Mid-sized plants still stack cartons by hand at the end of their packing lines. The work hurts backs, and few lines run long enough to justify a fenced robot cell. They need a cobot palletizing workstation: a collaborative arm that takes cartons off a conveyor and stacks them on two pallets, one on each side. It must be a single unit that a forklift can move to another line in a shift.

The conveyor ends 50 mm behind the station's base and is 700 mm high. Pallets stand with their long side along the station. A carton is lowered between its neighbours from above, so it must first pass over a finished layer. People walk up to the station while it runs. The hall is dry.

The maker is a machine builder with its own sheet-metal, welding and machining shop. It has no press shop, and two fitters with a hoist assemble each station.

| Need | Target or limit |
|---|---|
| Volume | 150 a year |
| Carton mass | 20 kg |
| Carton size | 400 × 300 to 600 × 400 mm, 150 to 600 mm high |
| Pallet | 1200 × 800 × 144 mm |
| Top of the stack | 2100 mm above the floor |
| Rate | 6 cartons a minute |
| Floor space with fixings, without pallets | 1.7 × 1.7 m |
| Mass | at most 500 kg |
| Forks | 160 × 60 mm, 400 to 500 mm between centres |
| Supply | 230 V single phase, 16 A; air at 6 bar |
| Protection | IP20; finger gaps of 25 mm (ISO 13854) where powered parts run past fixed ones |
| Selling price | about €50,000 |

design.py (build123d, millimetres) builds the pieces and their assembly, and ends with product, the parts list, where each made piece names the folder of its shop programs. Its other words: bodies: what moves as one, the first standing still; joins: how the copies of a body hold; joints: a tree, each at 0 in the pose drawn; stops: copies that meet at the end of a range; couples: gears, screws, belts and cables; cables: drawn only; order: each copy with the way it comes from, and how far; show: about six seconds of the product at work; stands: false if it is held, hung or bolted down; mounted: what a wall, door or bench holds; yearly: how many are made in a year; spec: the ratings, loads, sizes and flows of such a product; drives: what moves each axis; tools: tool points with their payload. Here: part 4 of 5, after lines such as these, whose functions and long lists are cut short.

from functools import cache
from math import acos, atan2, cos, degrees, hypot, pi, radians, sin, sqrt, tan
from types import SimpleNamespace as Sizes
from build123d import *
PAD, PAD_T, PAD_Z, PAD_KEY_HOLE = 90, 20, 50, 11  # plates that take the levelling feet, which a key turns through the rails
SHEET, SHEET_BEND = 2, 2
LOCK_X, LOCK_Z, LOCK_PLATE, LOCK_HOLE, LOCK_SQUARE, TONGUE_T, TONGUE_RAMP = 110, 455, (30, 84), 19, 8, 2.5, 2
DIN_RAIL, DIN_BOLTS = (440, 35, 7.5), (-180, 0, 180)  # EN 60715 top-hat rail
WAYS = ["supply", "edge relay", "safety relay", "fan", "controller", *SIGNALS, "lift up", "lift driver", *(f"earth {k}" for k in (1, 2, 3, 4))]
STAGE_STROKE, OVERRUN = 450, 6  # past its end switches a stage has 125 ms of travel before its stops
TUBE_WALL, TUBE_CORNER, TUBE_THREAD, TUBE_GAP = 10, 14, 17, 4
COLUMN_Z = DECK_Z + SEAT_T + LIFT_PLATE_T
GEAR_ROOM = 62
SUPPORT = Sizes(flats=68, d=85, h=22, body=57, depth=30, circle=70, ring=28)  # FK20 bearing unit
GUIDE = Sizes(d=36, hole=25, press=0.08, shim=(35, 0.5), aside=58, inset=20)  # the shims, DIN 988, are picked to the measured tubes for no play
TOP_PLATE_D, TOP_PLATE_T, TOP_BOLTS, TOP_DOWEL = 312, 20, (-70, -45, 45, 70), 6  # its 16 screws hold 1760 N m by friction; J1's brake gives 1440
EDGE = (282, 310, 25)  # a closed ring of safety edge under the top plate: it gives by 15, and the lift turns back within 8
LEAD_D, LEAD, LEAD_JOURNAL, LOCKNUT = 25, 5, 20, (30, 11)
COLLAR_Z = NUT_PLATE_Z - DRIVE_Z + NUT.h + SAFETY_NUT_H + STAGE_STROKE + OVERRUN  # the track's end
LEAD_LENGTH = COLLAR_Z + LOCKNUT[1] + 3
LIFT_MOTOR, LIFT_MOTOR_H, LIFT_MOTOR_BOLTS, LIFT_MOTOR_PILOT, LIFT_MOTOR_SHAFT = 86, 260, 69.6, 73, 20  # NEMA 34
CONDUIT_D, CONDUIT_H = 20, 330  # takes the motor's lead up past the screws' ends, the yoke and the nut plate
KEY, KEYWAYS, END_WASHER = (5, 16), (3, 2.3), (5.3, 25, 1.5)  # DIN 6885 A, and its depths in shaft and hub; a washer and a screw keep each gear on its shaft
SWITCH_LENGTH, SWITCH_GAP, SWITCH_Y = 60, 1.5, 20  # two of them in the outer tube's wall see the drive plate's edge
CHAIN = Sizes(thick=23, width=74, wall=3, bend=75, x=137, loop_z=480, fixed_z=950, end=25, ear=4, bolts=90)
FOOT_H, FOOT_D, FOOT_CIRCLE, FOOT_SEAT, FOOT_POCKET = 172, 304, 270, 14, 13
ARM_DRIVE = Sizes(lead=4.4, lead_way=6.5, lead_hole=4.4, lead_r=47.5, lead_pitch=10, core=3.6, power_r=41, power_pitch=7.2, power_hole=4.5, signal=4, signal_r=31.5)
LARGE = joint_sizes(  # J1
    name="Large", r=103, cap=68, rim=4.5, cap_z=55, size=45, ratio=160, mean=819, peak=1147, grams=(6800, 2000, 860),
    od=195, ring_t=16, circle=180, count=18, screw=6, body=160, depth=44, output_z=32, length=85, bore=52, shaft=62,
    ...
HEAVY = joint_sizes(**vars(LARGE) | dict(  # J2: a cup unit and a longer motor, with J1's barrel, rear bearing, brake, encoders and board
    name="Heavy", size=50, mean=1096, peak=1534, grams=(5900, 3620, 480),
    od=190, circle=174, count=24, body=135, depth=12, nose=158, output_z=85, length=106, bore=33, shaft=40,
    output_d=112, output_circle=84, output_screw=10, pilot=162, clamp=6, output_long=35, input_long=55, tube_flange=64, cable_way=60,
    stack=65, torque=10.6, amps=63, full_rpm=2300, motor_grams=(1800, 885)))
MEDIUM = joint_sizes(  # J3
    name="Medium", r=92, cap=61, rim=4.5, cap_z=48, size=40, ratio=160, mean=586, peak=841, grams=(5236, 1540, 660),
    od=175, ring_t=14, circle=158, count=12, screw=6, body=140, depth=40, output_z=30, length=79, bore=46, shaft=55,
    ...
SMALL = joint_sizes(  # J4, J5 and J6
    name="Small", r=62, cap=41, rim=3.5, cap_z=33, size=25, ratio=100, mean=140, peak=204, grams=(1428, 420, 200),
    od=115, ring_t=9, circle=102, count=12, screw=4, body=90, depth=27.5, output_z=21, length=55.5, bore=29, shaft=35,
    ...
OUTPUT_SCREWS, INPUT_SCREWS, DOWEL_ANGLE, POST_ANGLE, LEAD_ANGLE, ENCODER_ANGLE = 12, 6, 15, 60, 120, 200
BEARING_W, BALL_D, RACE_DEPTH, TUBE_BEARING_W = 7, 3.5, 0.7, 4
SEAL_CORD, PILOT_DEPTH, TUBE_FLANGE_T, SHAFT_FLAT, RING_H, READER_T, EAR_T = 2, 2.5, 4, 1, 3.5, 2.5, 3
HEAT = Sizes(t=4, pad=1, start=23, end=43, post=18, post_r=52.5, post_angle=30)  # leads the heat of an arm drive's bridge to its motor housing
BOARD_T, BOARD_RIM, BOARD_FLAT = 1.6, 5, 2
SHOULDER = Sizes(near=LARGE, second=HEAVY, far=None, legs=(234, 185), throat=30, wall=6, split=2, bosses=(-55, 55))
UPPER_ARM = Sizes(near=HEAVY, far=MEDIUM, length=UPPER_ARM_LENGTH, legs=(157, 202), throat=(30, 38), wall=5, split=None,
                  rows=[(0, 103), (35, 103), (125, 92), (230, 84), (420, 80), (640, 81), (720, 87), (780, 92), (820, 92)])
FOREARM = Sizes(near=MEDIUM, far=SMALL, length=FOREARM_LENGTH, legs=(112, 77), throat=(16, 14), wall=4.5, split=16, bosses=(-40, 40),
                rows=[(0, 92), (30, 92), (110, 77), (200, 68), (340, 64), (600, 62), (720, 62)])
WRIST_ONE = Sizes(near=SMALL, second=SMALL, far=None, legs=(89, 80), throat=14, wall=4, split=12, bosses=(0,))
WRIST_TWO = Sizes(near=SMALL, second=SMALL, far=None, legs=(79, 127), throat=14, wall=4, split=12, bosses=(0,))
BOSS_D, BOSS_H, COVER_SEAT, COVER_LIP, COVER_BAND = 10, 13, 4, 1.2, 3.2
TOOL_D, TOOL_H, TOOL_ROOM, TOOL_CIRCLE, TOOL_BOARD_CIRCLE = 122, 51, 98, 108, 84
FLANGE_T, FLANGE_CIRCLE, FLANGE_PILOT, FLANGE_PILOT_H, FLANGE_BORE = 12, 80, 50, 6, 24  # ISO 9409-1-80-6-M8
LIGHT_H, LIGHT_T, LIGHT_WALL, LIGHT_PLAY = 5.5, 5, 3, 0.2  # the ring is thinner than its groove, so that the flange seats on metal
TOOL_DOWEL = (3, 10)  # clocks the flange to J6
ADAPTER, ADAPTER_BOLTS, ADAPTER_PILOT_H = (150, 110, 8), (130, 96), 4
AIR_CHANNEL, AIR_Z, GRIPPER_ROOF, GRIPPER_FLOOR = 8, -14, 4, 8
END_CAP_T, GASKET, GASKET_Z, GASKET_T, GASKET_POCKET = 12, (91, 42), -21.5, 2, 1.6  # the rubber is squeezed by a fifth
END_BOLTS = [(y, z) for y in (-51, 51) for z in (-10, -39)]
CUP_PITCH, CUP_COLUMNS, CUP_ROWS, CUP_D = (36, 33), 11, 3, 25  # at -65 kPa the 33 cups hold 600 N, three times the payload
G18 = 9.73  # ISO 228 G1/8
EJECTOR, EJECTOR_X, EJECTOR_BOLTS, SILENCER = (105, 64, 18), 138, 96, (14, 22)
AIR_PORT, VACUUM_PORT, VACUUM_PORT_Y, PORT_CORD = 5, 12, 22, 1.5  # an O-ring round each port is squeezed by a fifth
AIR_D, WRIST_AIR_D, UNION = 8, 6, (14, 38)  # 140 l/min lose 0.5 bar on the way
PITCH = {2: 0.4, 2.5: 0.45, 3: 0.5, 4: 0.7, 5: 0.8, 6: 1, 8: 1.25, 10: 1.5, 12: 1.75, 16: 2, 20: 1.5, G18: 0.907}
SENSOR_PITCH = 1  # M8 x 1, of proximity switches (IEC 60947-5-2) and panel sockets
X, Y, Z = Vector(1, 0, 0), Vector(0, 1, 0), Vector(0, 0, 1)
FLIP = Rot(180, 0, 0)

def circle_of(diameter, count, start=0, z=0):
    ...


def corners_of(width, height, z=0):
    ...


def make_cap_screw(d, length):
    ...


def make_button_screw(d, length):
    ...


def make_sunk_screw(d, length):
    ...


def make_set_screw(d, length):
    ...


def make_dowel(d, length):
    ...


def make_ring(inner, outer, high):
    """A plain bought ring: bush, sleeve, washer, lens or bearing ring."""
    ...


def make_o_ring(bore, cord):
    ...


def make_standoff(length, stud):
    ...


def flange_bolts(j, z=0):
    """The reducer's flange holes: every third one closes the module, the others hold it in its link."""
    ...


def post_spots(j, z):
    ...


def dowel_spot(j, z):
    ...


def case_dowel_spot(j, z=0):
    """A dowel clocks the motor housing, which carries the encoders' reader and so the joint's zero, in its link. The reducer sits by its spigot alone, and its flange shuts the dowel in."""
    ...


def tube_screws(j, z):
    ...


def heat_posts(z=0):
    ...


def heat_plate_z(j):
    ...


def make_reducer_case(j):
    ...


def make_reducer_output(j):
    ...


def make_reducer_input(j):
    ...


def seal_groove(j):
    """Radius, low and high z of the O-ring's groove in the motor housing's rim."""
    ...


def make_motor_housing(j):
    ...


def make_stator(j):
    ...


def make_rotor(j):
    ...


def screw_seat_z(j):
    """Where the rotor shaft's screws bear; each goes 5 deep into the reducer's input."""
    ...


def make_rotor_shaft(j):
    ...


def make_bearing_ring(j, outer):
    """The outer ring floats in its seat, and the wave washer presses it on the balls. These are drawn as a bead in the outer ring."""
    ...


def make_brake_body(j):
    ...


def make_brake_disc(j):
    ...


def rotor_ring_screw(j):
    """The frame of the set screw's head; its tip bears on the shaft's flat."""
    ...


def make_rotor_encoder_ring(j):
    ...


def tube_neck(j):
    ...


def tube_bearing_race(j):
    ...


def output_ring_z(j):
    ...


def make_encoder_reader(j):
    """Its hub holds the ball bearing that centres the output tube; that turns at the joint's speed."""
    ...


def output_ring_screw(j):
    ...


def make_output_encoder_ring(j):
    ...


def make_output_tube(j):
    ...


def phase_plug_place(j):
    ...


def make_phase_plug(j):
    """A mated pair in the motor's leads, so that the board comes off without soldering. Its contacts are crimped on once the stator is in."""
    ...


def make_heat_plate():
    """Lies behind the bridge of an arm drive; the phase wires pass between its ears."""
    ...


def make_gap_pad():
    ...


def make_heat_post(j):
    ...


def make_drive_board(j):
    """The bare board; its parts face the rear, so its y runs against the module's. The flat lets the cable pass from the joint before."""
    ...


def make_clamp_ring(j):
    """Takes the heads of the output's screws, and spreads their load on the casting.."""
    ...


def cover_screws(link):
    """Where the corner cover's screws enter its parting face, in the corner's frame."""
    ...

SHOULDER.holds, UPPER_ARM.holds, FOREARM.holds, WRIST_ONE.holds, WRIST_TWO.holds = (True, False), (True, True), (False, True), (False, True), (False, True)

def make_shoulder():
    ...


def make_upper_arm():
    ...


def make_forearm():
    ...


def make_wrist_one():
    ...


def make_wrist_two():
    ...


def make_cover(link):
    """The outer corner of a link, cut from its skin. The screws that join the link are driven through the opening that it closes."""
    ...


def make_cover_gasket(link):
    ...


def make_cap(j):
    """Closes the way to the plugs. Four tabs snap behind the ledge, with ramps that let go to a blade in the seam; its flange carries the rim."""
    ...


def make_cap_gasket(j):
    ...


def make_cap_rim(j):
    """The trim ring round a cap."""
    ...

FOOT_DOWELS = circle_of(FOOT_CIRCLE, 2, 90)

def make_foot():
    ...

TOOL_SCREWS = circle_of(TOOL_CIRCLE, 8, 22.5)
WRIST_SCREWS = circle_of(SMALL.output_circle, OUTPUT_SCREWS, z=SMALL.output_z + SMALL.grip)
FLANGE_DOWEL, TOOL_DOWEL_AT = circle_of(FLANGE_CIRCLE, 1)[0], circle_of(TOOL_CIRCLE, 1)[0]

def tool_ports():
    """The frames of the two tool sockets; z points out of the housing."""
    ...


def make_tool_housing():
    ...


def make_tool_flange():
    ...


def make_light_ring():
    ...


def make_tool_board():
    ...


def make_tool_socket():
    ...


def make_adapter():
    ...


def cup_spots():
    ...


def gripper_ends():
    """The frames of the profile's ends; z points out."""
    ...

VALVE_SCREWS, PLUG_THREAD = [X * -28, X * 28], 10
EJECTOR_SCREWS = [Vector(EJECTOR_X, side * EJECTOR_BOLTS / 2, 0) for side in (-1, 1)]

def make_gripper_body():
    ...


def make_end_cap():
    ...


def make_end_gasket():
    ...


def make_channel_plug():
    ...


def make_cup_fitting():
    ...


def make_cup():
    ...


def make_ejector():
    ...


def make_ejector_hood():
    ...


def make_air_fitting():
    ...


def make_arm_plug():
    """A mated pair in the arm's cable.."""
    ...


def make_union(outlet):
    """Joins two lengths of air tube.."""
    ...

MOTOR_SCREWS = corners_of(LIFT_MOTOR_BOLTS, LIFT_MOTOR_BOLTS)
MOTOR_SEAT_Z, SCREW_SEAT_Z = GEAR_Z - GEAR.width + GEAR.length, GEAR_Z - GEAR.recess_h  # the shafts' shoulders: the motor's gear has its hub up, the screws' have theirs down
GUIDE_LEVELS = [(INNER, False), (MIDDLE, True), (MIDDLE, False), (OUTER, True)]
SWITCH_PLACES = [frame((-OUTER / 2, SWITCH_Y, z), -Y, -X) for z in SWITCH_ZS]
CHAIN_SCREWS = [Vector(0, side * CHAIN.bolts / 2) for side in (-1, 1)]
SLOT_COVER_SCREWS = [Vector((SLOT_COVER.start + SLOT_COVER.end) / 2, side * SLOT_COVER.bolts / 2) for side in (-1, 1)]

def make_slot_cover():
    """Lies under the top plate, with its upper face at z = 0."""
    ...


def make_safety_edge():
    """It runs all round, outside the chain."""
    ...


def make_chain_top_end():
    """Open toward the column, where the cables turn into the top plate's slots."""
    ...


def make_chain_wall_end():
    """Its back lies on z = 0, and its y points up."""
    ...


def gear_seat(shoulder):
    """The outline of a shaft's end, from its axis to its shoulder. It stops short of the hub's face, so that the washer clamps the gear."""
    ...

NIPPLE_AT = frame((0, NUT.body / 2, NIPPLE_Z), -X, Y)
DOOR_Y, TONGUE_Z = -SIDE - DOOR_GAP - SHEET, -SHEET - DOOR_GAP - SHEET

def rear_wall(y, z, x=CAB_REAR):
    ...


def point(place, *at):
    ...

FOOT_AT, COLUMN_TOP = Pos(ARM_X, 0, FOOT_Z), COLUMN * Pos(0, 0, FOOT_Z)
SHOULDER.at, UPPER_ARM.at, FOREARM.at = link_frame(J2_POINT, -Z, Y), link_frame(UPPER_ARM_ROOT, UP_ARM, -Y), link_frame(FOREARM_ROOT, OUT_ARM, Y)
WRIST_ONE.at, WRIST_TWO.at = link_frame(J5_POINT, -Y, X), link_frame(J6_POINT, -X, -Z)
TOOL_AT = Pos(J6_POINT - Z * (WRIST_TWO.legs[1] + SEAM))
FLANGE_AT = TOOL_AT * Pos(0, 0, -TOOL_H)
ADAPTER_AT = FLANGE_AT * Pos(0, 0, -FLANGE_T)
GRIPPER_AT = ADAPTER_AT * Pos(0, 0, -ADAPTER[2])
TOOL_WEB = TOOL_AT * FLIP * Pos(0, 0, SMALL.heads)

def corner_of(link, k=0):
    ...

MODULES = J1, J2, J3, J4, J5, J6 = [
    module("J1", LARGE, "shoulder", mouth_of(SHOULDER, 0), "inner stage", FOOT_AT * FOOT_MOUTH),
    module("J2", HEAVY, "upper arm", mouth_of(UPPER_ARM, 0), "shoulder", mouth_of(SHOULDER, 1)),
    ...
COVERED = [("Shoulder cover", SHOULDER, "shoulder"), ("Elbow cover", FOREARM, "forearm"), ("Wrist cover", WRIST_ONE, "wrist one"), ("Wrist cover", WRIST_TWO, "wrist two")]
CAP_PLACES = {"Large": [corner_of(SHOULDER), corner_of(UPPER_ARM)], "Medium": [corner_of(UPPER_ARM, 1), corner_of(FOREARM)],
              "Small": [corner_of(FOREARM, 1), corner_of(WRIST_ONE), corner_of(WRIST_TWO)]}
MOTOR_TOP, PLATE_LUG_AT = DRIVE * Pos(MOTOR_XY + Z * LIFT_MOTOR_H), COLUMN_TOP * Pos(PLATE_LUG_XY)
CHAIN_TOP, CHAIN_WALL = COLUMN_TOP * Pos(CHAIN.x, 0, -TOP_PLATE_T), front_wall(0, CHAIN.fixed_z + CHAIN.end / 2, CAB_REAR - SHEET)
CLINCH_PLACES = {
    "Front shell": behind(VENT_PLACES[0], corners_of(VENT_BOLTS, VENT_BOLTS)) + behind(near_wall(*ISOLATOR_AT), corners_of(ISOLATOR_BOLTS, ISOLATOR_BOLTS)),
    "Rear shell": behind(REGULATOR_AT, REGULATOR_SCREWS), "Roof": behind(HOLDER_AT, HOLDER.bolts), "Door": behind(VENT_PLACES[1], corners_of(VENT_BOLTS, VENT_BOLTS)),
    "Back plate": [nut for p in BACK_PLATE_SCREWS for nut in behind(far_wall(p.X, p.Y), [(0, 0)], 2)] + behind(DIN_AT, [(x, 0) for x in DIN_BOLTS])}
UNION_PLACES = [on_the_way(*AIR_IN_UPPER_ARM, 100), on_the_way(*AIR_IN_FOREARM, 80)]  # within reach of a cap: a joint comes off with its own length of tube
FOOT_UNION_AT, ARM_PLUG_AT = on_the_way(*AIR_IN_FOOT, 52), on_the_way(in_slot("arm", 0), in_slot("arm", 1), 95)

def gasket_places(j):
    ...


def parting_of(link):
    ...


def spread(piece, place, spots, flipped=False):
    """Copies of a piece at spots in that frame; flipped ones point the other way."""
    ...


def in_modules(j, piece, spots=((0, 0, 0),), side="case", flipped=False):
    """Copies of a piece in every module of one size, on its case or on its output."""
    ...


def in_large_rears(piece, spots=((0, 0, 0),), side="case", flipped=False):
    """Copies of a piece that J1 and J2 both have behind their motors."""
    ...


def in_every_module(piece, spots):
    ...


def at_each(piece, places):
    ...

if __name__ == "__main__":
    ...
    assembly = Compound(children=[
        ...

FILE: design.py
        FOOT_AT * Pos(0, 0, -TOP_PLATE_T) * make_safety_edge(),  # Safety edge-1
        CHAIN_TOP * make_chain_top_end(),  # Chain top end-1
        COLUMN_TOP * Pos(0, 0, -TOP_PLATE_T) * make_slot_cover(),  # Slot cover-1
        *spread(make_button_screw(4, 8), COLUMN_TOP * Pos(0, 0, -TOP_PLATE_T - SHEET), SLOT_COVER_SCREWS, True),  # Slot cover screw

        *spread(make_cap_screw(5, 12), CHAIN_TOP * Pos(0, 0, -CHAIN.ear), CHAIN_SCREWS, True),  # Chain top screw
        CHAIN_WALL * make_chain_wall_end(),  # Chain wall end-1
        *at_each(make_button_screw(4, 10), [rear_wall(p.Y, CHAIN.fixed_z + CHAIN.end / 2) for p in CHAIN_SCREWS]),  # Chain wall screw
        PLATE_LUG_AT * make_ring(5.3, 10, 1),  # Earth washer-1
        PLATE_LUG_AT * Pos(0, 0, 1.8) * make_cap_screw(5, 12),  # Earth screw-1
        ARM_PLUG_AT * make_arm_plug(),  # Arm plug-1

        FOOT_AT * make_foot(),  # Foot-1
        *spread(make_cap_screw(12, 30), FOOT_AT, circle_of(FOOT_CIRCLE, 6, z=FOOT_SEAT)),  # Foot screw
        *spread(make_dowel(8, 20), FOOT_AT * Pos(0, 0, -11), FOOT_DOWELS),  # Foot dowel
        SHOULDER.at * make_shoulder(),  # Shoulder-1
        UPPER_ARM.at * make_upper_arm(),  # Upper arm-1
        FOREARM.at * make_forearm(),  # Forearm-1
        WRIST_ONE.at * make_wrist_one(),  # Wrist one-1
        WRIST_TWO.at * make_wrist_two(),  # Wrist two-1
        corner_of(SHOULDER) * make_cover(SHOULDER),  # Shoulder cover-1
        corner_of(FOREARM) * make_cover(FOREARM),  # Elbow cover-1
        *at_each(make_cover(WRIST_ONE), [corner_of(WRIST_ONE), corner_of(WRIST_TWO)]),  # Wrist cover
        parting_of(SHOULDER) * make_cover_gasket(SHOULDER),  # Shoulder gasket-1
        parting_of(FOREARM) * make_cover_gasket(FOREARM),  # Elbow gasket-1
        *at_each(make_cover_gasket(WRIST_ONE), [parting_of(WRIST_ONE), parting_of(WRIST_TWO)]),  # Wrist gasket
        *at_each(make_cap_screw(3, 10), [corner_of(link) * Pos(p + Z * COVER_SEAT) for name, link, body in COVERED for p in cover_screws(link)]),  # Cover screw
        *in_modules(LARGE, make_reducer_case(LARGE)),  # Large reducer case
        *in_modules(LARGE, make_reducer_output(LARGE), side="out"),  # Large reducer output
        *in_modules(LARGE, make_reducer_input(LARGE)),  # Large reducer input
        *in_modules(LARGE, make_motor_housing(LARGE)),  # Large motor housing
        *in_modules(LARGE, make_stator(LARGE)),  # Large stator
        *in_modules(LARGE, make_rotor(LARGE)),  # Large rotor
        *in_modules(LARGE, make_rotor_shaft(LARGE)),  # Large rotor shaft
        *in_modules(LARGE, make_cap_screw(LARGE.input_screw, LARGE.input_long), circle_of(LARGE.input_circle, INPUT_SCREWS, z=screw_seat_z(LARGE)), flipped=True),  # Large shaft screw
        *in_large_rears(make_bearing_ring(LARGE, False), [Z * (LARGE.floor_z - BEARING_W)]),  # Large bearing inner ring
        *in_large_rears(make_bearing_ring(LARGE, True), [Z * (LARGE.floor_z - BEARING_W)]),  # Large bearing outer ring
        *in_large_rears(make_ring(LARGE.bearing - 6, LARGE.bearing - 0.4, 1), [Z * (LARGE.floor_z - BEARING_W - 1)]),  # Large wave washer
        *in_large_rears(make_brake_body(LARGE)),  # Large brake body
        *in_large_rears(make_brake_disc(LARGE)),  # Large brake disc
        *in_large_rears(make_rotor_encoder_ring(LARGE)),  # Large rotor encoder ring
        *in_large_rears(make_encoder_reader(LARGE)),  # Large encoder reader
        *in_large_rears(make_output_encoder_ring(LARGE), side="out"),  # Large output encoder ring
        *in_large_rears(make_ring(tube_neck(LARGE), tube_bearing_race(LARGE), TUBE_BEARING_W), [Z * output_ring_z(LARGE)], "out"),  # Large tube bearing inner ring
        *in_large_rears(make_ring(tube_bearing_race(LARGE) + 0.5, LARGE.tube_bearing, TUBE_BEARING_W), [Z * output_ring_z(LARGE)]),  # Large tube bearing outer ring
        *in_modules(LARGE, make_output_tube(LARGE), side="out"),  # Large output tube
        *in_modules(LARGE, make_o_ring(2 * seal_groove(LARGE)[0], SEAL_CORD), [Z * sum(seal_groove(LARGE)[1:]) / 2]),  # Large joint seal
        *in_large_rears(make_standoff(LARGE.brake_h + 1.5, 8), post_spots(LARGE, LARGE.rear_z - EAR_T), flipped=True),  # Large brake standoff
        *in_modules(LARGE, make_cap_screw(LARGE.screw, LARGE.short), flange_bolts(LARGE, LARGE.ring_t)[0]),  # Large module screw
        *in_modules(LARGE, make_cap_screw(LARGE.screw, LARGE.long), flange_bolts(LARGE, LARGE.ring_t)[1]),  # Large flange screw
        *in_modules(LARGE, make_clamp_ring(LARGE), [Z * (LARGE.output_z + LARGE.grip)], "out"),  # Large clamp ring
        *in_modules(LARGE, make_cap_screw(LARGE.output_screw, LARGE.output_long), circle_of(LARGE.output_circle, OUTPUT_SCREWS, z=LARGE.output_z + LARGE.grip + LARGE.clamp), "out"),  # Large output screw
        *in_modules(LARGE, make_dowel(LARGE.dowel, LARGE.output_dowel), [dowel_spot(LARGE, LARGE.output_z - LARGE.dowel + 1)], "out"),  # Large dowel
        *in_modules(LARGE, make_dowel(LARGE.dowel, LARGE.dowel_long), [case_dowel_spot(LARGE, -LARGE.flange_t - LARGE.dowel - 3)]),  # Large case dowel
        *in_large_rears(make_heat_post(LARGE), heat_posts(heat_plate_z(LARGE) + HEAT.t)),  # Large heat post
        *in_large_rears(make_sunk_screw(4, LARGE.heat_screw), heat_posts(heat_plate_z(LARGE)), flipped=True),  # Large heat screw
        *at_each(make_phase_plug(LARGE), [m.case * phase_plug_place(m.j) for m in MODULES if m.j is LARGE]),  # Large phase plug
        *at_each(make_cap(LARGE), CAP_PLACES["Large"]),  # Large cap
        *at_each(make_cap_rim(LARGE), CAP_PLACES["Large"]),  # Large cap rim
        *at_each(make_cap_gasket(LARGE), gasket_places(LARGE)),  # Large cap gasket
        *in_modules(HEAVY, make_reducer_case(HEAVY)),  # Heavy reducer case
        *in_modules(HEAVY, make_reducer_output(HEAVY), side="out"),  # Heavy reducer output
        *in_modules(HEAVY, make_reducer_input(HEAVY)),  # Heavy reducer input
        *in_modules(HEAVY, make_motor_housing(HEAVY)),  # Heavy motor housing
        *in_modules(HEAVY, make_stator(HEAVY)),  # Heavy stator
        *in_modules(HEAVY, make_rotor(HEAVY)),  # Heavy rotor
        *in_modules(HEAVY, make_rotor_shaft(HEAVY)),  # Heavy rotor shaft
        *in_modules(HEAVY, make_cap_screw(HEAVY.input_screw, HEAVY.input_long), circle_of(HEAVY.input_circle, INPUT_SCREWS, z=screw_seat_z(HEAVY)), flipped=True),  # Heavy shaft screw
        *in_modules(HEAVY, make_output_tube(HEAVY), side="out"),  # Heavy output tube
        *in_modules(HEAVY, make_o_ring(2 * seal_groove(HEAVY)[0], SEAL_CORD), [Z * sum(seal_groove(HEAVY)[1:]) / 2]),  # Heavy joint seal
        *in_modules(HEAVY, make_cap_screw(HEAVY.screw, HEAVY.short), flange_bolts(HEAVY, HEAVY.ring_t)[0]),  # Heavy module screw
        *in_modules(HEAVY, make_cap_screw(HEAVY.screw, HEAVY.long), flange_bolts(HEAVY, HEAVY.ring_t)[1]),  # Heavy flange screw
        *in_modules(HEAVY, make_clamp_ring(HEAVY), [Z * (HEAVY.output_z + HEAVY.grip)], "out"),  # Heavy clamp ring
        *in_modules(HEAVY, make_cap_screw(HEAVY.output_screw, HEAVY.output_long), circle_of(HEAVY.output_circle, OUTPUT_SCREWS, z=HEAVY.output_z + HEAVY.grip + HEAVY.clamp), "out"),  # Heavy output screw
        *in_modules(HEAVY, make_dowel(HEAVY.dowel, HEAVY.output_dowel), [dowel_spot(HEAVY, HEAVY.output_z - HEAVY.dowel + 1)], "out"),  # Heavy dowel
        *in_modules(HEAVY, make_dowel(HEAVY.dowel, HEAVY.dowel_long), [case_dowel_spot(HEAVY, -HEAVY.flange_t - HEAVY.dowel - 3)]),  # Heavy case dowel
        *at_each(make_phase_plug(HEAVY), [m.case * phase_plug_place(m.j) for m in MODULES if m.j is HEAVY]),  # Heavy phase plug
        *in_modules(MEDIUM, make_reducer_case(MEDIUM)),  # Medium reducer case
        *in_modules(MEDIUM, make_reducer_output(MEDIUM), side="out"),  # Medium reducer output
        *in_modules(MEDIUM, make_reducer_input(MEDIUM)),  # Medium reducer input
        *in_modules(MEDIUM, make_motor_housing(MEDIUM)),  # Medium motor housing
        *in_modules(MEDIUM, make_stator(MEDIUM)),  # Medium stator
        *in_modules(MEDIUM, make_rotor(MEDIUM)),  # Medium rotor
        *in_modules(MEDIUM, make_rotor_shaft(MEDIUM)),  # Medium rotor shaft
        *in_modules(MEDIUM, make_cap_screw(MEDIUM.input_screw, MEDIUM.input_long), circle_of(MEDIUM.input_circle, INPUT_SCREWS, z=screw_seat_z(MEDIUM)), flipped=True),  # Medium shaft screw
        *in_modules(MEDIUM, make_bearing_ring(MEDIUM, False), [Z * (MEDIUM.floor_z - BEARING_W)]),  # Medium bearing inner ring
        *in_modules(MEDIUM, make_bearing_ring(MEDIUM, True), [Z * (MEDIUM.floor_z - BEARING_W)]),  # Medium bearing outer ring
        *in_modules(MEDIUM, make_ring(MEDIUM.bearing - 6, MEDIUM.bearing - 0.4, 1), [Z * (MEDIUM.floor_z - BEARING_W - 1)]),  # Medium wave washer
        *in_modules(MEDIUM, make_brake_body(MEDIUM)),  # Medium brake body
        *in_modules(MEDIUM, make_brake_disc(MEDIUM)),  # Medium brake disc
        *in_modules(MEDIUM, make_rotor_encoder_ring(MEDIUM)),  # Medium rotor encoder ring
        *in_modules(MEDIUM, make_encoder_reader(MEDIUM)),  # Medium encoder reader
        *in_modules(MEDIUM, make_output_encoder_ring(MEDIUM), side="out"),  # Medium output encoder ring
        *in_modules(MEDIUM, make_ring(tube_neck(MEDIUM), tube_bearing_race(MEDIUM), TUBE_BEARING_W), [Z * output_ring_z(MEDIUM)], "out"),  # Medium tube bearing inner ring
        *in_modules(MEDIUM, make_ring(tube_bearing_race(MEDIUM) + 0.5, MEDIUM.tube_bearing, TUBE_BEARING_W), [Z * output_ring_z(MEDIUM)]),  # Medium tube bearing outer ring
        *in_modules(MEDIUM, make_output_tube(MEDIUM), side="out"),  # Medium output tube
        *in_modules(MEDIUM, make_o_ring(2 * seal_groove(MEDIUM)[0], SEAL_CORD), [Z * sum(seal_groove(MEDIUM)[1:]) / 2]),  # Medium joint seal
        *in_modules(MEDIUM, make_standoff(MEDIUM.brake_h + 1.5, 8), post_spots(MEDIUM, MEDIUM.rear_z - EAR_T), flipped=True),  # Medium brake standoff
        *in_modules(MEDIUM, make_cap_screw(MEDIUM.screw, MEDIUM.short), flange_bolts(MEDIUM, MEDIUM.ring_t)[0]),  # Medium module screw
        *in_modules(MEDIUM, make_cap_screw(MEDIUM.screw, MEDIUM.long), flange_bolts(MEDIUM, MEDIUM.ring_t)[1]),  # Medium flange screw
        *in_modules(MEDIUM, make_clamp_ring(MEDIUM), [Z * (MEDIUM.output_z + MEDIUM.grip)], "out"),  # Medium clamp ring
        *in_modules(MEDIUM, make_cap_screw(MEDIUM.output_screw, MEDIUM.output_long), circle_of(MEDIUM.output_circle, OUTPUT_SCREWS, z=MEDIUM.output_z + MEDIUM.grip + MEDIUM.clamp), "out"),  # Medium output screw
        *in_modules(MEDIUM, make_dowel(MEDIUM.dowel, MEDIUM.output_dowel), [dowel_spot(MEDIUM, MEDIUM.output_z - MEDIUM.dowel + 1)], "out"),  # Medium dowel
        *in_modules(MEDIUM, make_dowel(MEDIUM.dowel, MEDIUM.dowel_long), [case_dowel_spot(MEDIUM, -MEDIUM.flange_t - MEDIUM.dowel - 3)]),  # Medium case dowel
        *in_modules(MEDIUM, make_heat_post(MEDIUM), heat_posts(heat_plate_z(MEDIUM) + HEAT.t)),  # Medium heat post
        *in_modules(MEDIUM, make_sunk_screw(4, MEDIUM.heat_screw), heat_posts(heat_plate_z(MEDIUM)), flipped=True),  # Medium heat screw
        *at_each(make_phase_plug(MEDIUM), [m.case * phase_plug_place(m.j) for m in MODULES if m.j is MEDIUM]),  # Medium phase plug
        CAP_PLACES["Medium"][0] * make_cap(MEDIUM),  # Upper arm cap-1
        CAP_PLACES["Medium"][1] * make_cap(MEDIUM),  # Elbow cap-1
        *at_each(make_cap_rim(MEDIUM), CAP_PLACES["Medium"]),  # Medium cap rim
        *at_each(make_cap_gasket(MEDIUM), gasket_places(MEDIUM)),  # Medium cap gasket
        *in_modules(SMALL, make_reducer_case(SMALL)),  # Small reducer case
        *in_modules(SMALL, make_reducer_output(SMALL), side="out"),  # Small reducer output
        *in_modules(SMALL, make_reducer_input(SMALL)),  # Small reducer input
        *in_modules(SMALL, make_motor_housing(SMALL)),  # Small motor housing
        *in_modules(SMALL, make_stator(SMALL)),  # Small stator
        *in_modules(SMALL, make_rotor(SMALL)),  # Small rotor
        *in_modules(SMALL, make_rotor_shaft(SMALL)),  # Small rotor shaft
        *in_modules(SMALL, make_cap_screw(SMALL.input_screw, SMALL.input_long), circle_of(SMALL.input_circle, INPUT_SCREWS, z=screw_seat_z(SMALL)), flipped=True),  # Small shaft screw
        *in_modules(SMALL, make_bearing_ring(SMALL, False), [Z * (SMALL.floor_z - BEARING_W)]),  # Small bearing inner ring
        *in_modules(SMALL, make_bearing_ring(SMALL, True), [Z * (SMALL.floor_z - BEARING_W)]),  # Small bearing outer ring
        *in_modules(SMALL, make_ring(SMALL.bearing - 6, SMALL.bearing - 0.4, 1), [Z * (SMALL.floor_z - BEARING_W - 1)]),  # Small wave washer
        *in_modules(SMALL, make_brake_body(SMALL)),  # Small brake body
        *in_modules(SMALL, make_brake_disc(SMALL)),  # Small brake disc
        *in_modules(SMALL, make_rotor_encoder_ring(SMALL)),  # Small rotor encoder ring
        *in_modules(SMALL, make_encoder_reader(SMALL)),  # Small encoder reader
        *in_modules(SMALL, make_output_encoder_ring(SMALL), side="out"),  # Small output encoder ring
        *in_modules(SMALL, make_ring(tube_neck(SMALL), tube_bearing_race(SMALL), TUBE_BEARING_W), [Z * output_ring_z(SMALL)], "out"),  # Small tube bearing inner ring
        *in_modules(SMALL, make_ring(tube_bearing_race(SMALL) + 0.5, SMALL.tube_bearing, TUBE_BEARING_W), [Z * output_ring_z(SMALL)]),  # Small tube bearing outer ring
        *in_modules(SMALL, make_output_tube(SMALL), side="out"),  # Small output tube
        *in_modules(SMALL, make_o_ring(2 * seal_groove(SMALL)[0], SEAL_CORD), [Z * sum(seal_groove(SMALL)[1:]) / 2]),  # Small joint seal
        *in_modules(SMALL, make_standoff(SMALL.brake_h + 1.5, 8), post_spots(SMALL, SMALL.rear_z - EAR_T), flipped=True),  # Small brake standoff
        *in_modules(SMALL, make_cap_screw(SMALL.screw, SMALL.short), flange_bolts(SMALL, SMALL.ring_t)[0]),  # Small module screw
        *in_modules(SMALL, make_cap_screw(SMALL.screw, SMALL.long), flange_bolts(SMALL, SMALL.ring_t)[1]),  # Small flange screw
        *at_each(make_clamp_ring(SMALL), [m.out * Pos(0, 0, SMALL.output_z + SMALL.grip) for m in (J4, J5)]),  # Small clamp ring
        *at_each(make_cap_screw(SMALL.output_screw, SMALL.output_long), [m.out * Pos(p + Z * SMALL.clamp) for m in (J4, J5) for p in WRIST_SCREWS]),  # Small output screw
        *spread(make_cap_screw(SMALL.output_screw, 12), J6.out, WRIST_SCREWS),  # Tool housing screw
        *in_modules(SMALL, make_dowel(SMALL.dowel, SMALL.output_dowel), [dowel_spot(SMALL, SMALL.output_z - SMALL.dowel + 1)], "out"),  # Small dowel
        *in_modules(SMALL, make_dowel(SMALL.dowel, SMALL.dowel_long), [case_dowel_spot(SMALL, -SMALL.flange_t - SMALL.dowel - 3)]),  # Small case dowel
        *at_each(make_phase_plug(SMALL), [m.case * phase_plug_place(m.j) for m in MODULES if m.j is SMALL]),  # Small phase plug
        *at_each(make_cap(SMALL), CAP_PLACES["Small"]),  # Small cap
        *at_each(make_cap_rim(SMALL), CAP_PLACES["Small"]),  # Small cap rim
        *at_each(make_cap_gasket(SMALL), gasket_places(SMALL)),  # Small cap gasket
        *at_each(make_drive_board(LARGE), [m.case * Pos(0, 0, m.j.board_z) * FLIP for m in (J1, J2, J3)]),  # Arm drive board
        *at_each(make_drive_board(SMALL), [m.case * Pos(0, 0, m.j.board_z) * FLIP for m in (J4, J5, J6)]),  # Wrist drive board
        *at_each(make_heat_plate(), [m.case * Pos(0, 0, heat_plate_z(m.j)) for m in (J1, J2, J3)]),  # Heat plate
        *at_each(make_gap_pad(), [m.case * Pos(0, 0, heat_plate_z(m.j)) for m in (J1, J2, J3)]),  # Gap pad
        *at_each(make_set_screw(2, 6), [place for m in MODULES for place in (m.case * rotor_ring_screw(m.j), m.out * output_ring_screw(m.j))]),  # Ring set screw
        *at_each(make_sunk_screw(2.5, 8), [m.out * Pos(p) for m in MODULES for p in tube_screws(m.j, m.j.output_z + TUBE_FLANGE_T)]),  # Output tube screw
        *in_every_module(make_standoff(6, 6), lambda j: post_spots(j, j.reader_z - READER_T)),  # Board standoff
        *in_every_module(make_cap_screw(3, 6), lambda j: post_spots(j, j.board_z - BOARD_T)),  # Board screw

        TOOL_AT * make_tool_housing(),  # Tool housing-1
        *at_each(make_tool_socket(), [TOOL_AT * port for port in tool_ports()]),  # Tool socket
        *spread(make_standoff(5, 6), TOOL_WEB, circle_of(TOOL_BOARD_CIRCLE, 3, POST_ANGLE)),  # Tool board standoff
        TOOL_WEB * Pos(0, 0, 5) * make_tool_board(),  # Tool board-1
        *spread(make_cap_screw(3, 5), TOOL_WEB, circle_of(TOOL_BOARD_CIRCLE, 3, POST_ANGLE, 5 + BOARD_T)),  # Tool board screw
        FLANGE_AT * make_tool_flange(),  # Tool flange-1
        FLANGE_AT * Pos(0, 0, -LIGHT_H) * make_light_ring(),  # Light ring-1
        FLANGE_AT * Pos(TOOL_DOWEL_AT - Z * TOOL_DOWEL[1] / 2) * make_dowel(*TOOL_DOWEL),  # Tool dowel-1
        *spread(make_cap_screw(4, 16), FLANGE_AT * Pos(0, 0, 4.5 - FLANGE_T), TOOL_SCREWS, True),  # Tool flange screw
        ADAPTER_AT * make_adapter(),  # Adapter-1
        ADAPTER_AT * Pos(FLANGE_DOWEL - Z * 7) * make_dowel(8, 16),  # Adapter dowel-1
        *spread(make_sunk_screw(8, 20), GRIPPER_AT, circle_of(FLANGE_CIRCLE, 6, 30), True),  # Adapter screw
        GRIPPER_AT * make_gripper_body(),  # Gripper body-1
        *spread(make_cap_screw(5, 16), ADAPTER_AT, corners_of(*ADAPTER_BOLTS)),  # Gripper screw
        *at_each(make_channel_plug(), [GRIPPER_AT * end * Pos(0, AIR_Z, -0.5) for end in gripper_ends()]),  # Channel plug
        *at_each(make_end_gasket(), [GRIPPER_AT * end * Pos(0, 0, (GASKET_POCKET - GASKET_T) / 2) for end in gripper_ends()]),  # End gasket
        *at_each(make_end_cap(), [GRIPPER_AT * end for end in gripper_ends()]),  # End cap
        *at_each(make_sunk_screw(5, 25), [GRIPPER_AT * end * Pos(*p, END_CAP_T) for end in gripper_ends() for p in END_BOLTS]),  # End cap screw
        *spread(make_cup_fitting(), GRIPPER_AT, cup_spots()),  # Cup fitting
        *spread(make_cup(), GRIPPER_AT, cup_spots()),  # Cup
        GRIPPER_AT * make_air_fitting(),  # Air fitting-1
        *at_each(make_union(AIR_D), [UNION_PLACES[0], FOOT_UNION_AT]),  # Air union
        UNION_PLACES[1] * make_union(WRIST_AIR_D),  # Reducing union-1
        GRIPPER_AT * Pos(EJECTOR_X, 0, 0.4 * PORT_CORD) * make_o_ring(AIR_PORT + 1, PORT_CORD),  # Air port seal-1
        GRIPPER_AT * Pos(EJECTOR_X, VACUUM_PORT_Y, 0.4 * PORT_CORD) * make_o_ring(VACUUM_PORT + 1, PORT_CORD),  # Vacuum port seal-1
        GRIPPER_AT * Pos(EJECTOR_X, 0, 0) * make_ejector(),  # Ejector-1
        GRIPPER_AT * Pos(EJECTOR_X, 0, 0) * make_ejector_hood(),  # Ejector valves-1
        *spread(make_cap_screw(4, 25), GRIPPER_AT * Pos(EJECTOR_X, 0, EJECTOR[2] + 20), VALVE_SCREWS),  # Valve screw
        *spread(make_cap_screw(5, 16), GRIPPER_AT * Pos(0, 0, 8), EJECTOR_SCREWS),  # Ejector screw
    ])


# ================================================================ the product: pieces
STEEL, SHEET_STEEL, ALLOY, CAST_ALLOY, PROFILE = "mild steel S235", "steel DC01", "aluminium 6061-T6", "aluminium A356", "aluminium 6063-T6"
PALE, GREY, WHITE, BLUE, BLACK, FOAM = "#e4e4e2 paint", "#9d9ba3 paint", "#ececec paint", "#3c55b4 plastic", "black plastic", "#8c8c90 plastic"


def xyz(v):
    return [round(c, 4) for c in Vector(v)]


def way(place, direction=Z):
    """A direction given in that frame."""
    return point(place, direction) - place.position


def copies(name, count, first=1):
    return [f"{name}-{k}" for k in range(first, first + count)]


def made(material, finish, *names, folder=None):
    return {name: {"folder": folder or name.lower().replace(" ", "_"), "material": material, "finish": finish} for name in names}


def standard(size, *names):
    return {name: {"bought": size} for name in names}


def unit(name, finish, material, grams, threads=()):
    return {"bought": name, "finish": finish, "material": material, "grams": grams, **({"threads": list(threads)} if threads else {})}


def thread(d, start, run, male=False, pitch=None):
    return {"male": male, "d": d, "pitch": pitch or PITCH[d], "from": xyz(start), "to": xyz(Vector(start) + run)}


def standoff(length, stud):
    return unit(f"hexagon standoff M3 x {length:g}, male and female", "brass", "brass C360", round(0.2 * length, 1), [thread(3, (0, 0, 0), -stud * Z, True), thread(3, length * Z, -min(length - 1, 6) * Z)])


def panel_device(name, finish, grams):
    return unit(name, finish, "PC", grams, [thread(22, (0, 0, 0), -12 * Z, True, 1.5)])


SHARED_PIECES = ("bearing inner ring", "bearing outer ring", "wave washer", "brake body", "brake disc", "brake standoff", "rotor encoder ring", "output encoder ring", "encoder reader",
                 "tube bearing inner ring", "tube bearing outer ring", "heat post", "heat screw", "cap rim", "cap gasket")


def piece_of(j, name):
    """The name of a module's piece; behind its motor the heavy module has the large one's."""
    return f"{(LARGE if j is HEAVY and name in SHARED_PIECES else j).name} {name}"

def module_pieces(j):
    reducer = f"strain wave reducer, high-torque hollow {'cup unit' if j.nose else 'unit'} {j.size} with crossed roller bearing, {j.ratio} to 1, {j.mean} N m mean, {j.peak} N m peak, bore {j.bore}"
    motor = f"frameless motor {j.motor} x {j.stack}, 48 V {j.amps} A rms, {j.torque} N m up to {j.full_rpm} rpm, {j.rpm} rpm at light load"
    brake = f"spring-applied brake {j.brake}, 12 V 8 W, {j.holds} N m"
    encoder = f"dual magnetic ring encoder for a {j.journal} mm shaft, 5 V, 19 bit absolute"
    bearing = f"thin section bearing {j.journal} x {j.bearing} x {BEARING_W}, sealed, {j.clearance}"
    tube_bearing = f"thin section bearing {tube_neck(j)} x {j.tube_bearing} x {TUBE_BEARING_W}, sealed"
    set_screw = lambda place: [thread(2, point(place), way(place, -6 * Z))]
    pieces = {
        "reducer case": unit(reducer, "steel", "alloy steel 42CrMo4", j.grams[0]),
        "reducer output": unit(reducer, "steel", "alloy steel 42CrMo4", j.grams[1], [thread(j.output_screw, p, -(1.5 * j.output_screw + 1) * Z) for p in circle_of(j.output_circle, OUTPUT_SCREWS, z=j.output_z)]
                               + [thread(2.5, p, -5.5 * Z) for p in tube_screws(j, j.output_z)]),
        "reducer input": unit(reducer, "steel", "alloy steel 42CrMo4", j.grams[2], [thread(j.input_screw, p, 5.5 * Z) for p in circle_of(j.input_circle, INPUT_SCREWS, z=j.input_z)]),
        "stator": unit(motor, "copper", "electrical steel M270-35A", j.motor_grams[0]),
        "rotor": unit(motor, "steel", "steel C45", j.motor_grams[1]),
        **{f"bearing {ring} ring": {"bought": "BEARING 6805"} if j is SMALL else unit(bearing, "steel", "bearing steel 100Cr6", round(share * j.journal)) for ring, share in (("inner", 0.35), ("outer", 0.6))},
        "wave washer": unit(f"wave washer for a {j.bearing} mm bearing, free height 2.5", "blackened steel", "spring steel", 2),
        "brake body": unit(brake, "blackened steel", STEEL, round(0.06 * j.brake ** 2)),
        "brake disc": unit(brake, "steel", STEEL, j.brake),
        "rotor encoder ring": unit(encoder, "blackened steel", "stainless steel 430", 15, set_screw(rotor_ring_screw(j))),
        "output encoder ring": unit(encoder, "blackened steel", "stainless steel 430", 12, set_screw(output_ring_screw(j))),
        "encoder reader": unit(encoder, "aluminium", ALLOY, round(0.4 * j.brake)),
        **{f"tube bearing {ring} ring": unit(tube_bearing, "steel", "bearing steel 100Cr6", round(share * j.tube, 1)) for ring, share in (("inner", 0.11), ("outer", 0.16))},
        "phase plug": unit(f"plug and socket, three poles, keyed, {30 if j is SMALL else 100 if j is HEAVY else 80} A", "#e0c020 plastic", "PA6", 2 if j is SMALL else 12),
        "joint seal": unit(f"O-ring {2 * seal_groove(j)[0]:g} x {SEAL_CORD}, NBR", "black rubber", "rubber NBR", 2),
        "brake standoff": standoff(j.brake_h + 1.5, 8),
        "shaft screw": {"bought": f"ISO4762 M{j.input_screw}x{j.input_long}"},
        "module screw": {"bought": f"ISO4762 M{j.screw}x{j.short}"},
        "flange screw": {"bought": f"ISO4762 M{j.screw}x{j.long}"},
        "output screw": {"bought": f"ISO4762 M{j.output_screw}x{j.output_long}"},
        "dowel": {"bought": f"ISO2338 {j.dowel}x{j.output_dowel}"},
        "case dowel": {"bought": f"ISO2338 {j.dowel}x{j.dowel_long}"}}
    entries = {**{f"{j.name} {name}": entry for name, entry in pieces.items()}, **made(ALLOY, "aluminium", f"{j.name} motor housing", f"{j.name} output tube"),
               **made("aluminium 7075-T6", "aluminium", f"{j.name} rotor shaft"), **made("structural steel S355", "zinc steel", f"{j.name} clamp ring"),
               **made("PC", BLUE, f"{j.name} cap rim"), **made("foam", FOAM, f"{j.name} cap gasket")}
    return {name: entry for name, entry in entries.items() if name == piece_of(j, name.removeprefix(f"{j.name} "))}


HINGE, LOCK, TOWER = "continuous hinge 560 x 24, weld-on", "quarter-turn cabinet lock with key, 19 mm", "signal tower 38 mm, three LED lamps, 24 V 3 W"
MAIN_SWITCH, STOP, PENDANT_UNIT = "rotary isolator switch in a flush well, 2 poles, 250 V 25 A", "emergency stop button 22 mm, two break contacts, 24 V", "teach pendant, 10 inch touch screen, 24 V 12 W"
LIFT_SERVO = "servo gear motor 230 V 750 W, 5 to 1, NEMA 34 face, with encoder and spring-applied brake, 11 N m, 600 rpm"
CLIMBER, PUSHER = (f"ball screw {LEAD_D} x {LEAD}, right hand, Ca 16.9 kN, with wipers, flanged nut and safety nut, for the {stage} stage" for stage in ("middle", "inner"))
SUPPORT_UNIT, NIPPLE_THREAD = "screw support FK20, two angular contact bearings, Ca 17.9 kN", [thread(6, point(NIPPLE_AT), -6 * Y)]
LOCKNUT_UNIT = unit("bearing locknut M20 x 1, self-locking", "blackened steel", "steel C45", 40, [thread(LEAD_JOURNAL, (0, 0, 0), LOCKNUT[1] * Z, pitch=1)])
MOTOR_END_THREAD, SCREW_END_THREAD = (thread(5, gear_seat(z)[0][1] * Z, 12 * Z) for z in (MOTOR_SEAT_Z, SCREW_SEAT_Z))
LEAD_THREADS = [SCREW_END_THREAD, thread(LEAD_JOURNAL, (2 - SUPPORT.depth) * Z, (SCREW_SEAT_Z + SUPPORT.depth - 2) * Z, True, 1)]
COLLAR_THREAD = thread(LEAD_JOURNAL, COLLAR_Z * Z, (LEAD_LENGTH - COLLAR_Z) * Z, True, 1)  # the pushing screw's alone: the climbing screw's free end is plain
PIECES = {
    **made(STEEL, PALE, "Deck", "Near rail", "Far rail", "Tunnel rib", "Stringer", "Front plate", "Rear beam", "Beam end", "Foot pad", "Bracket pad", "Column seat", "Floor bracket", "Stop plate", "Panel ledge"),
    **made(SHEET_STEEL, PALE, "Front shell", "Far panel", "Column panel", "Rear shell", "Roof", "Well wall", "Well floor", "Foot strip", "Door", "Pendant holder"),
    **made("galvanised steel DX51D", "zinc steel", "Back plate", "Hatch", "Slot cover"),
    **made(PROFILE, "aluminium", "Outer tube", "Middle tube", "Inner tube", "Gripper body"),
    **made(STEEL, "zinc steel", "Column foot plate", "Drive plate", "Nut plate", "Yoke", "Post"),
    **made("acetal (POM)", "white plastic", "Guide pad"), **made("steel C45", "blackened steel", "Lift gear"),
    **made(ALLOY, "aluminium", "Top plate", "Tool housing", "Tool flange", "Adapter", "Heat plate", "Large heat post", "Medium heat post"),
    **made(CAST_ALLOY, GREY, "Foot", "Shoulder", "Upper arm"), **made(CAST_ALLOY, WHITE, "Forearm", "Wrist one", "Wrist two"),
    **made("ABS", GREY, "Shoulder cover", "Large cap"), **made("ABS", WHITE, "Elbow cover", "Wrist cover", "Small cap"),
    **made("ABS", GREY, "Upper arm cap", folder="medium_cap"), **made("ABS", WHITE, "Elbow cap", folder="medium_cap"),
    **made("FR4", "#1d6b3a plastic", "Arm drive board", "Wrist drive board", "Tool board"),
    **made("acrylic", "#8fd8e0 plastic", "Light ring"), **made(ALLOY, "#2f86b4 paint", "End cap"), **made("rubber NBR", "black rubber", "End gasket"),
    **made("foam", FOAM, "Shoulder gasket", "Elbow gasket", "Wrist gasket"),
    **module_pieces(LARGE), **module_pieces(MEDIUM), **module_pieces(SMALL), **module_pieces(HEAVY),
    **standard("ISO7380 M8x16", "Stop plate screw"), **standard("ISO7380 M8x14", "Bracket screw"), **standard("ISO7380 M5x10", "Cabinet screw"), **standard("ISO7380 M4x10", "Hatch screw", "Chain wall screw"), **standard("ISO7380 M4x8", "Vent screw", "Isolator screw", "Slot cover screw"),
    **standard("ISO7380 M4x6", "Holder screw", "Regulator screw", "Back plate screw", "Rail screw"),
    **standard("ISO4762 M12x30", "Foot screw"), **standard("ISO4762 M6x25", "Support screw"), **standard("ISO4762 M8x25", "Column screw", "Yoke screw"), **standard("ISO4762 M5x25", "Middle tube screw", "Inner tube screw"),
    **standard("ISO4762 M6x10", "Controller screw", "Tongue screw"), **standard("ISO4762 M5x20", "Lift motor screw"), **standard("ISO4762 M5x16", "Gripper screw", "Ejector screw"), **standard("ISO4762 M5x12", "Chain top screw", "Earth screw"),
    **standard("ISO4762 M4x25", "Valve screw"), **standard("ISO4762 M6x20", "Climbing nut screw", "Pushing nut screw"), **standard("ISO4762 M4x35", "Sensor screw"), **standard("ISO4762 M4x16", "Tool flange screw"),
    **standard("ISO4762 M4x12", "Tool housing screw"), **standard("ISO4762 M3x10", "Cover screw"), **standard("ISO4762 M3x6", "Board screw"), **standard("ISO4762 M3x5", "Tool board screw"),
    **standard("ISO10642 M8x25", "Post screw"), **standard("ISO10642 M8x20", "Adapter screw"), **standard("ISO10642 M6x35", "Top plate screw"), **standard("ISO10642 M6x25", "Outer tube screw"), **standard("ISO10642 M5x25", "End cap screw"),
    **standard(f"ISO10642 M4x{LARGE.heat_screw}", "Large heat screw"), **standard(f"ISO10642 M4x{MEDIUM.heat_screw}", "Medium heat screw"), **standard("ISO10642 M3x8", "Panel screw"), **standard("ISO10642 M2.5x8", "Output tube screw"),
    **standard("ISO4026 M2x6", "Ring set screw"), **standard(f"ISO2338 {TOP_DOWEL}x20", "Top plate dowel"), **standard("ISO2338 {}x{}".format(*TOOL_DOWEL), "Tool dowel"), **standard("ISO7089 M5", "Earth washer"),
    **standard("ISO7380 M5x12", "Gear screw"), **standard("ISO2338 8x20", "Foot dowel"), **standard("ISO2338 8x16", "Adapter dowel"),
    **standard(f"ISO4035 M8x{SENSOR_PITCH}", "Switch locknut"), **standard("ISO4032 M5", "Earth nut"), **standard("CLINCH M4", "Clinch nut"),
    **standard(f"ORING {AIR_PORT + 1}x{PORT_CORD}", "Air port seal"), **standard(f"ORING {VACUUM_PORT + 1}x{PORT_CORD}", "Vacuum port seal"),
    "Earth stud": unit("weld stud M5 x 12 with a 10 mm flange, for earth", "copper", STEEL, 2, [thread(5, Z, 11 * Z, True)]), "Earth lug": unit("toothed ring terminal M5, 2.5 mm2", "tin", "copper", 1),
    "Door seal": unit("self-adhesive foam strip 6 x 4.5", "black rubber", "foam", 6),
    "Levelling foot": unit("levelling foot 70 mm, M16 x 70, with key socket and locking patch", "zinc steel", STEEL, 380, [thread(16, 26 * Z, 70 * Z, True)]),
    "Pallet sensor": unit("photoelectric sensor, diffuse, 24 V 0.5 W", "#4a4a4e plastic", "PBT-GF30", 60),
    "Hinge fixed leaf": unit(HINGE, PALE, STEEL, 90), "Hinge door leaf": unit(HINGE, PALE, STEEL, 80),
    "Lock body": unit(LOCK, "chrome", "zinc", 70, [thread(LOCK_HOLE, (0, 0, 0), -6.8 * Z, True, 1)]), "Lock barrel": unit(LOCK, "chrome", "zinc", 12, [thread(6, (TONGUE_Z - TONGUE_T + 0.2) * Z, 10.8 * Z)]),
    "Lock tongue": unit("lock tongue 45 mm, for an 8 mm square", "zinc steel", STEEL, 20),
    "Lock nut": unit("panel nut M19 x 1", "zinc steel", STEEL, 5, [thread(LOCK_HOLE, (0, 0, 0), 3 * Z, pitch=1)]),
    "Filter fan": unit("filter fan 92 mm, 24 V 4 W", "#b9b9b9 plastic", "ABS", 250), "Outlet filter": unit("outlet filter 92 mm", "#a9a9a9 plastic", "ABS", 90),
    "Isolator": unit(MAIN_SWITCH, "#d9d9d6 plastic", "PA6", 220), "Isolator handle": unit(MAIN_SWITCH, "#c0281e plastic", "PA6", 50),
    "Push button": panel_device("lit push button 22 mm, 24 V", "chrome", 45),
    **{f"{name} cap": unit("lit push button 22 mm, 24 V", f"{colour} plastic", "PC", 2) for name, colour in (("Reset", "#2f6fc0"), ("Start", "#2f9a4a"), ("Halt", "#c0281e"), ("Pause", "#e0a020"))},
    "Service socket": panel_device("panel socket RJ45, 22 mm, with cap", "chrome", 30),
    "Tower stem": panel_device(TOWER, "#8e8e92 plastic", 90), "Tower cap": unit(TOWER, "#8e8e92 plastic", "PC", 8),
    **{f"{name} lamp": unit(TOWER, f"{colour} plastic", "PC", 20) for name, colour in (("Green", "#4f9a3c"), ("Amber", "#e0b020"), ("Red", "#c8321e"))},
    "Stop switch": panel_device(STOP, "#e0c020 plastic", 55), "Stop mushroom": unit(STOP, "#c0281e plastic", "PC", 12),
    "Sounder": panel_device("panel sounder 22 mm, 24 V 1 W", BLACK, 50),
    "Panel nut": unit("panel nut M22 x 1.5", BLACK, "PA6", 2, [thread(22, (0, 0, 0), 5 * Z, pitch=1.5)]),
    "Grommet": unit("membrane grommet for a 44 mm hole", "black rubber", "rubber EPDM", 10), "Pendant grommet": unit("membrane grommet for a 20 mm hole", "black rubber", "rubber EPDM", 3),
    "Deck grommet": unit("sleeve grommet for a 16 mm hole in a 12 mm wall", "black rubber", "rubber EPDM", 3),
    "Motor gland": unit("cable gland M20 x 1.5", BLACK, "PA6", 12, [thread(CONDUIT_D, (0, 0, 0), -10 * Z, True)]),
    "Motor conduit": unit(f"steel conduit M20 x 1.5, {CONDUIT_H} long, with a gland at its end", "zinc steel", STEEL, 250, [thread(CONDUIT_D, (0, 0, 0), -10 * Z, True)]),
    "Chain top end": unit(f"moving end bracket of an energy chain {CHAIN.thick} x {CHAIN.width}, bend radius {CHAIN.bend}, with strain relief", BLACK, "PA6", 20),
    "Chain wall end": unit(f"wall bracket of an energy chain {CHAIN.thick} x {CHAIN.width}, with strain relief", BLACK, "PA6", 80, [thread(4, (p.Y, 0, 0), 9.5 * Z) for p in CHAIN_SCREWS]),
    "Arm plug": unit("cable plug and socket, two poles for 60 A and four for signals", BLACK, "PA6", 25),
    "Gap pad": unit("self-adhesive thermal gap pad, 3 W/m K, 1.3 mm pressed to 1", "#8c8c90 plastic", "silicone", 2),
    "Grease nipple": unit("grease nipple M6 x 1, DIN 71412 A", "zinc steel", STEEL, 3, [thread(6, Z, -5.5 * Z, True)]),
    "Mains gland": unit("cable gland M20 x 1.5", "#b9b9b9 plastic", "PA6", 12, [thread(20, (0, 0, 0), -10 * Z, True, 1.5)]),
    "Gland nut": unit("gland nut M20 x 1.5", "#b9b9b9 plastic", "PA6", 2, [thread(20, (0, 0, 0), 5 * Z, pitch=1.5)]),
    "Pendant back": unit(PENDANT_UNIT, "#27324e plastic", "PC-ABS", 465), "Pendant bezel": unit(PENDANT_UNIT, "#3a78c2 plastic", "PC-ABS", 280), "Pendant screen": unit(PENDANT_UNIT, "#141416 plastic", "PC", 200),
    "Pendant stop": unit(PENDANT_UNIT, "#c0281e plastic", "PC", 14), "Pendant key": unit(PENDANT_UNIT, "#8d9096 plastic", "PC", 1), "Pendant key switch": unit(PENDANT_UNIT, "#8d9096 plastic", "PC", 1),
    **{f"Pendant {side} grip": unit(PENDANT_UNIT, "black rubber", "TPE", 27) for side in ("near", "far")},
    "Air regulator": unit("filter regulator G1/4, 0.5 to 8 bar, with shut-off and exhaust", "#8a8a8c paint", "aluminium A380", 260),
    "DIN rail": unit(f"top-hat rail EN 60715, 35 x 7.5 x {DIN_RAIL[0]}", "zinc steel", SHEET_STEEL, 145),
    "Breaker": unit("circuit breaker with residual current trip 30 mA, 2 poles, 230 V 16 A", "#d9d9d6 plastic", "PA6", 240),
    "Contactor": unit("safety contactor 230 V 18 A, coil 24 V", "#55585c plastic", "PA6", 380),
    "Safety relay": unit("safety relay, two channels, two instant contacts and three delayed by 0.7 s, 24 V 2 W", "#e0c020 plastic", "PA6", 230),
    "Edge relay": unit("safety edge relay, two safe outputs, resets itself, 24 V 2 W", "#e0c020 plastic", "PA6", 180),
    "Supply": unit("rail power supply, 230 V to 24 V 5 A", "aluminium", "PA6", 700),
    "Terminal row": unit(f"terminal blocks, {len(WAYS)} ways: {len(WAYS) - 4} of three levels with bridged 24 V and 0 V, four for earth, 24 A", "#9a9a9a plastic", "PA6", 480),
    "Lift driver": unit("servo driver 230 V 750 W, with safe stop 1, safe direction, safe torque off, dynamic brake, braking resistor, limit inputs, brake output and field bus", BLACK, "PA6", 900),
    "Controller": unit("robot controller with fans, 230 V 2400 W in, 48 V and 24 V out, braking resistor, safety inputs, hold-to-run rescue key", "#3a3c40 paint", SHEET_STEEL, 15000),
    "Stop collar": LOCKNUT_UNIT, "Screw locknut": LOCKNUT_UNIT,
    "Stop sleeve": unit(f"spacer sleeve 16.4 x 22 x {GEAR_ROOM - OVERRUN}", "zinc steel", STEEL, 74),
    **{f"{screw} {name}": unit(sold_as, "steel", material, grams, threads) for screw, sold_as, end in (("Climbing", CLIMBER, []), ("Pushing", PUSHER, [COLLAR_THREAD]))
       for name, material, grams, threads in (("screw", "steel C45", 2150, LEAD_THREADS + end), ("nut", "bearing steel 100Cr6", 380, NIPPLE_THREAD), ("safety nut", "alloy steel 42CrMo4", 90, ()))},
    "Screw support": unit(SUPPORT_UNIT, "blackened steel", "steel C45", 1050), "Support inner ring": unit(SUPPORT_UNIT, "steel", "bearing steel 100Cr6", 120),
    "Lift motor": unit(LIFT_SERVO, "#222224 paint", STEEL, 6000, [*(thread(5, p, 10 * Z) for p in MOTOR_SCREWS), thread(CONDUIT_D, LIFT_MOTOR_H * Z, -12 * Z)]),
    "Lift motor shaft": unit(LIFT_SERVO, "steel", "steel C45", 160, [MOTOR_END_THREAD]),
    **{f"{name} key": unit("parallel key DIN6885 A {0} x {0} x {1}".format(*KEY), "steel", "steel C45", 3) for name in ("Motor", "Screw")},
    "Gear washer": unit("large or penny washer M5, {1} x {2}".format(*END_WASHER), "zinc steel", STEEL, 5.5),
    "Guide shim": unit("shim ring {} x {} x {}, steel, DIN 988".format(GUIDE.hole, *GUIDE.shim), "steel", SHEET_STEEL, 1.8),
    "Safety edge": unit(f"safety edge {EDGE[2]} high, in a ring of {EDGE[1]} mm, self-adhesive, 24 V", "black rubber", "rubber EPDM", 215),
    "End switch": unit("inductive proximity switch M8 x 1, 2 mm range, 24 V", "chrome", "brass C360", 20, [thread(8, (0, 0, 0), SWITCH_LENGTH * Z, True, SENSOR_PITCH)]),
    "Board standoff": standoff(6, 6), "Tool board standoff": standoff(5, 6),
    "Tool socket": unit("panel socket M8 x 1, 8 poles", "chrome", "brass C360", 6, [thread(8, (0, 0, 0), -9 * Z, True, SENSOR_PITCH)]),
    "Cup fitting": unit("cup fitting G1/8 with sealing ring and flow valve", "aluminium", ALLOY, 4, [thread(G18, (0, 0, 0), 7.5 * Z, True)]),
    "Cup": unit(f"bellows vacuum cup {CUP_D} mm, 2.5 folds", "#4f9a2c plastic", "silicone", 3),
    "Air fitting": unit("push-in fitting G1/8 with sealing ring, for 6 mm tube", "chrome", "brass C360", 10, [thread(G18, (0, 0, 0), -6 * Z, True)]),
    "Channel plug": unit("taper plug R1/8 with sealant", "brass", "brass C360", 4, [thread(G18, (0, 0, 0), -8 * Z, True)]),
    "Air union": unit("push-in union for 8 mm tube", BLACK, "PBT-GF30", 8), "Reducing union": unit("push-in union for 8 and 6 mm tube", BLACK, "PBT-GF30", 7),
    "Ejector": unit("multi-stage vacuum ejector, -65 kPa at 5 bar, 140 l/min of air", "aluminium", ALLOY, 300, [thread(4, p + Z * EJECTOR[2], -9 * Z) for p in VALVE_SCREWS]),
    "Ejector valves": unit("solenoid valve block, open without current, with blow-off and vacuum switch, 24 V 3 W", BLACK, "PA6", 120)}
PIECES["Foot pad"]["threads"] = [thread(16, (0, 0, 0), PAD_T * Z)]
PIECES["Outer tube"]["threads"] = [thread(8, point(place) - Z * COLUMN_Z, way(place, -TUBE_WALL * Z), pitch=SENSOR_PITCH) for place in SWITCH_PLACES]


# ================================================================ the product: what moves, and how
def part(m, *names):
    """The copies of these pieces in one joint module."""
    counts = {"shaft screw": INPUT_SCREWS, "brake standoff": 3, "module screw": m.j.count // 3, "flange screw": 2 * m.j.count // 3, "output screw": OUTPUT_SCREWS, "heat post": 2, "heat screw": 2}
    before = lambda name: [other for other in MODULES if piece_of(other.j, name) == piece_of(m.j, name)].index(m)
    return [copy for name in names for count in [counts.get(name, 1)] for copy in copies(piece_of(m.j, name), count, before(name) * count + 1)]


def board_of(m):
    """A module's board, its standoffs and its screws."""
    k = MODULES.index(m)
    return [f"{'Wrist' if m.j is SMALL else 'Arm'} drive board-{k % 3 + 1}"], copies("Board standoff", 3, 3 * k + 1), copies("Board screw", 3, 3 * k + 1)


def small_screws(m):
    """The set screws of a module's rotor ring and output ring, and the screws of its output tube."""
    k = MODULES.index(m)
    return *copies("Ring set screw", 2, 2 * k + 1), copies("Output tube screw", 3, 3 * k + 1)


def heat_path(m):
    """From the housing to the board."""
    k = MODULES.index(m) + 1
    return [part(m, "heat post"), [f"Heat plate-{k}"], part(m, "heat screw"), [f"Gap pad-{k}"]] if m.j.drive is ARM_DRIVE else []


def cover_screw_copies(link):
    first = 1
    for name, other, body in COVERED:
        if other is link:
            return copies("Cover screw", len(cover_screws(link)), first)
        first += len(cover_screws(other))


def clinch_nuts(sheet):
    counts = [len(places) for places in CLINCH_PLACES.values()]
    k = list(CLINCH_PLACES).index(sheet)
    return copies("Clinch nut", counts[k], sum(counts[:k]) + 1)


def earth_point(k):
    return [f"Earth {name}-{k}" for name in ("stud", "lug", "nut")]


def guides(size, *names):
    return [copy for name in names for k, (tube, top) in enumerate(GUIDE_LEVELS) if tube == size for copy in copies(f"Guide {name}", 8, 8 * k + 1)]


def gear_on_shaft(k):
    return [f"{name}-{k}" for name in ("Lift gear", "Gear washer", "Gear screw")]


CUPS = CUP_COLUMNS * CUP_ROWS
COVERS = ["Shoulder cover-1", "Elbow cover-1", *copies("Wrist cover", 2)]
COVER_GASKETS = [cover.replace("cover", "gasket") for cover in COVERS]
CAPS = [("Large cap-1", "Large cap rim-1", "Shoulder cover-1", "shoulder"), ("Large cap-2", "Large cap rim-2", "Upper arm-1", "upper arm"),
        ("Upper arm cap-1", "Medium cap rim-1", "Upper arm-1", "upper arm"), ("Elbow cap-1", "Medium cap rim-2", "Elbow cover-1", "forearm"),
        ("Small cap-1", "Small cap rim-1", "Forearm-1", "forearm"), ("Small cap-2", "Small cap rim-2", "Wrist cover-1", "wrist one"), ("Small cap-3", "Small cap rim-3", "Wrist cover-2", "wrist two")]
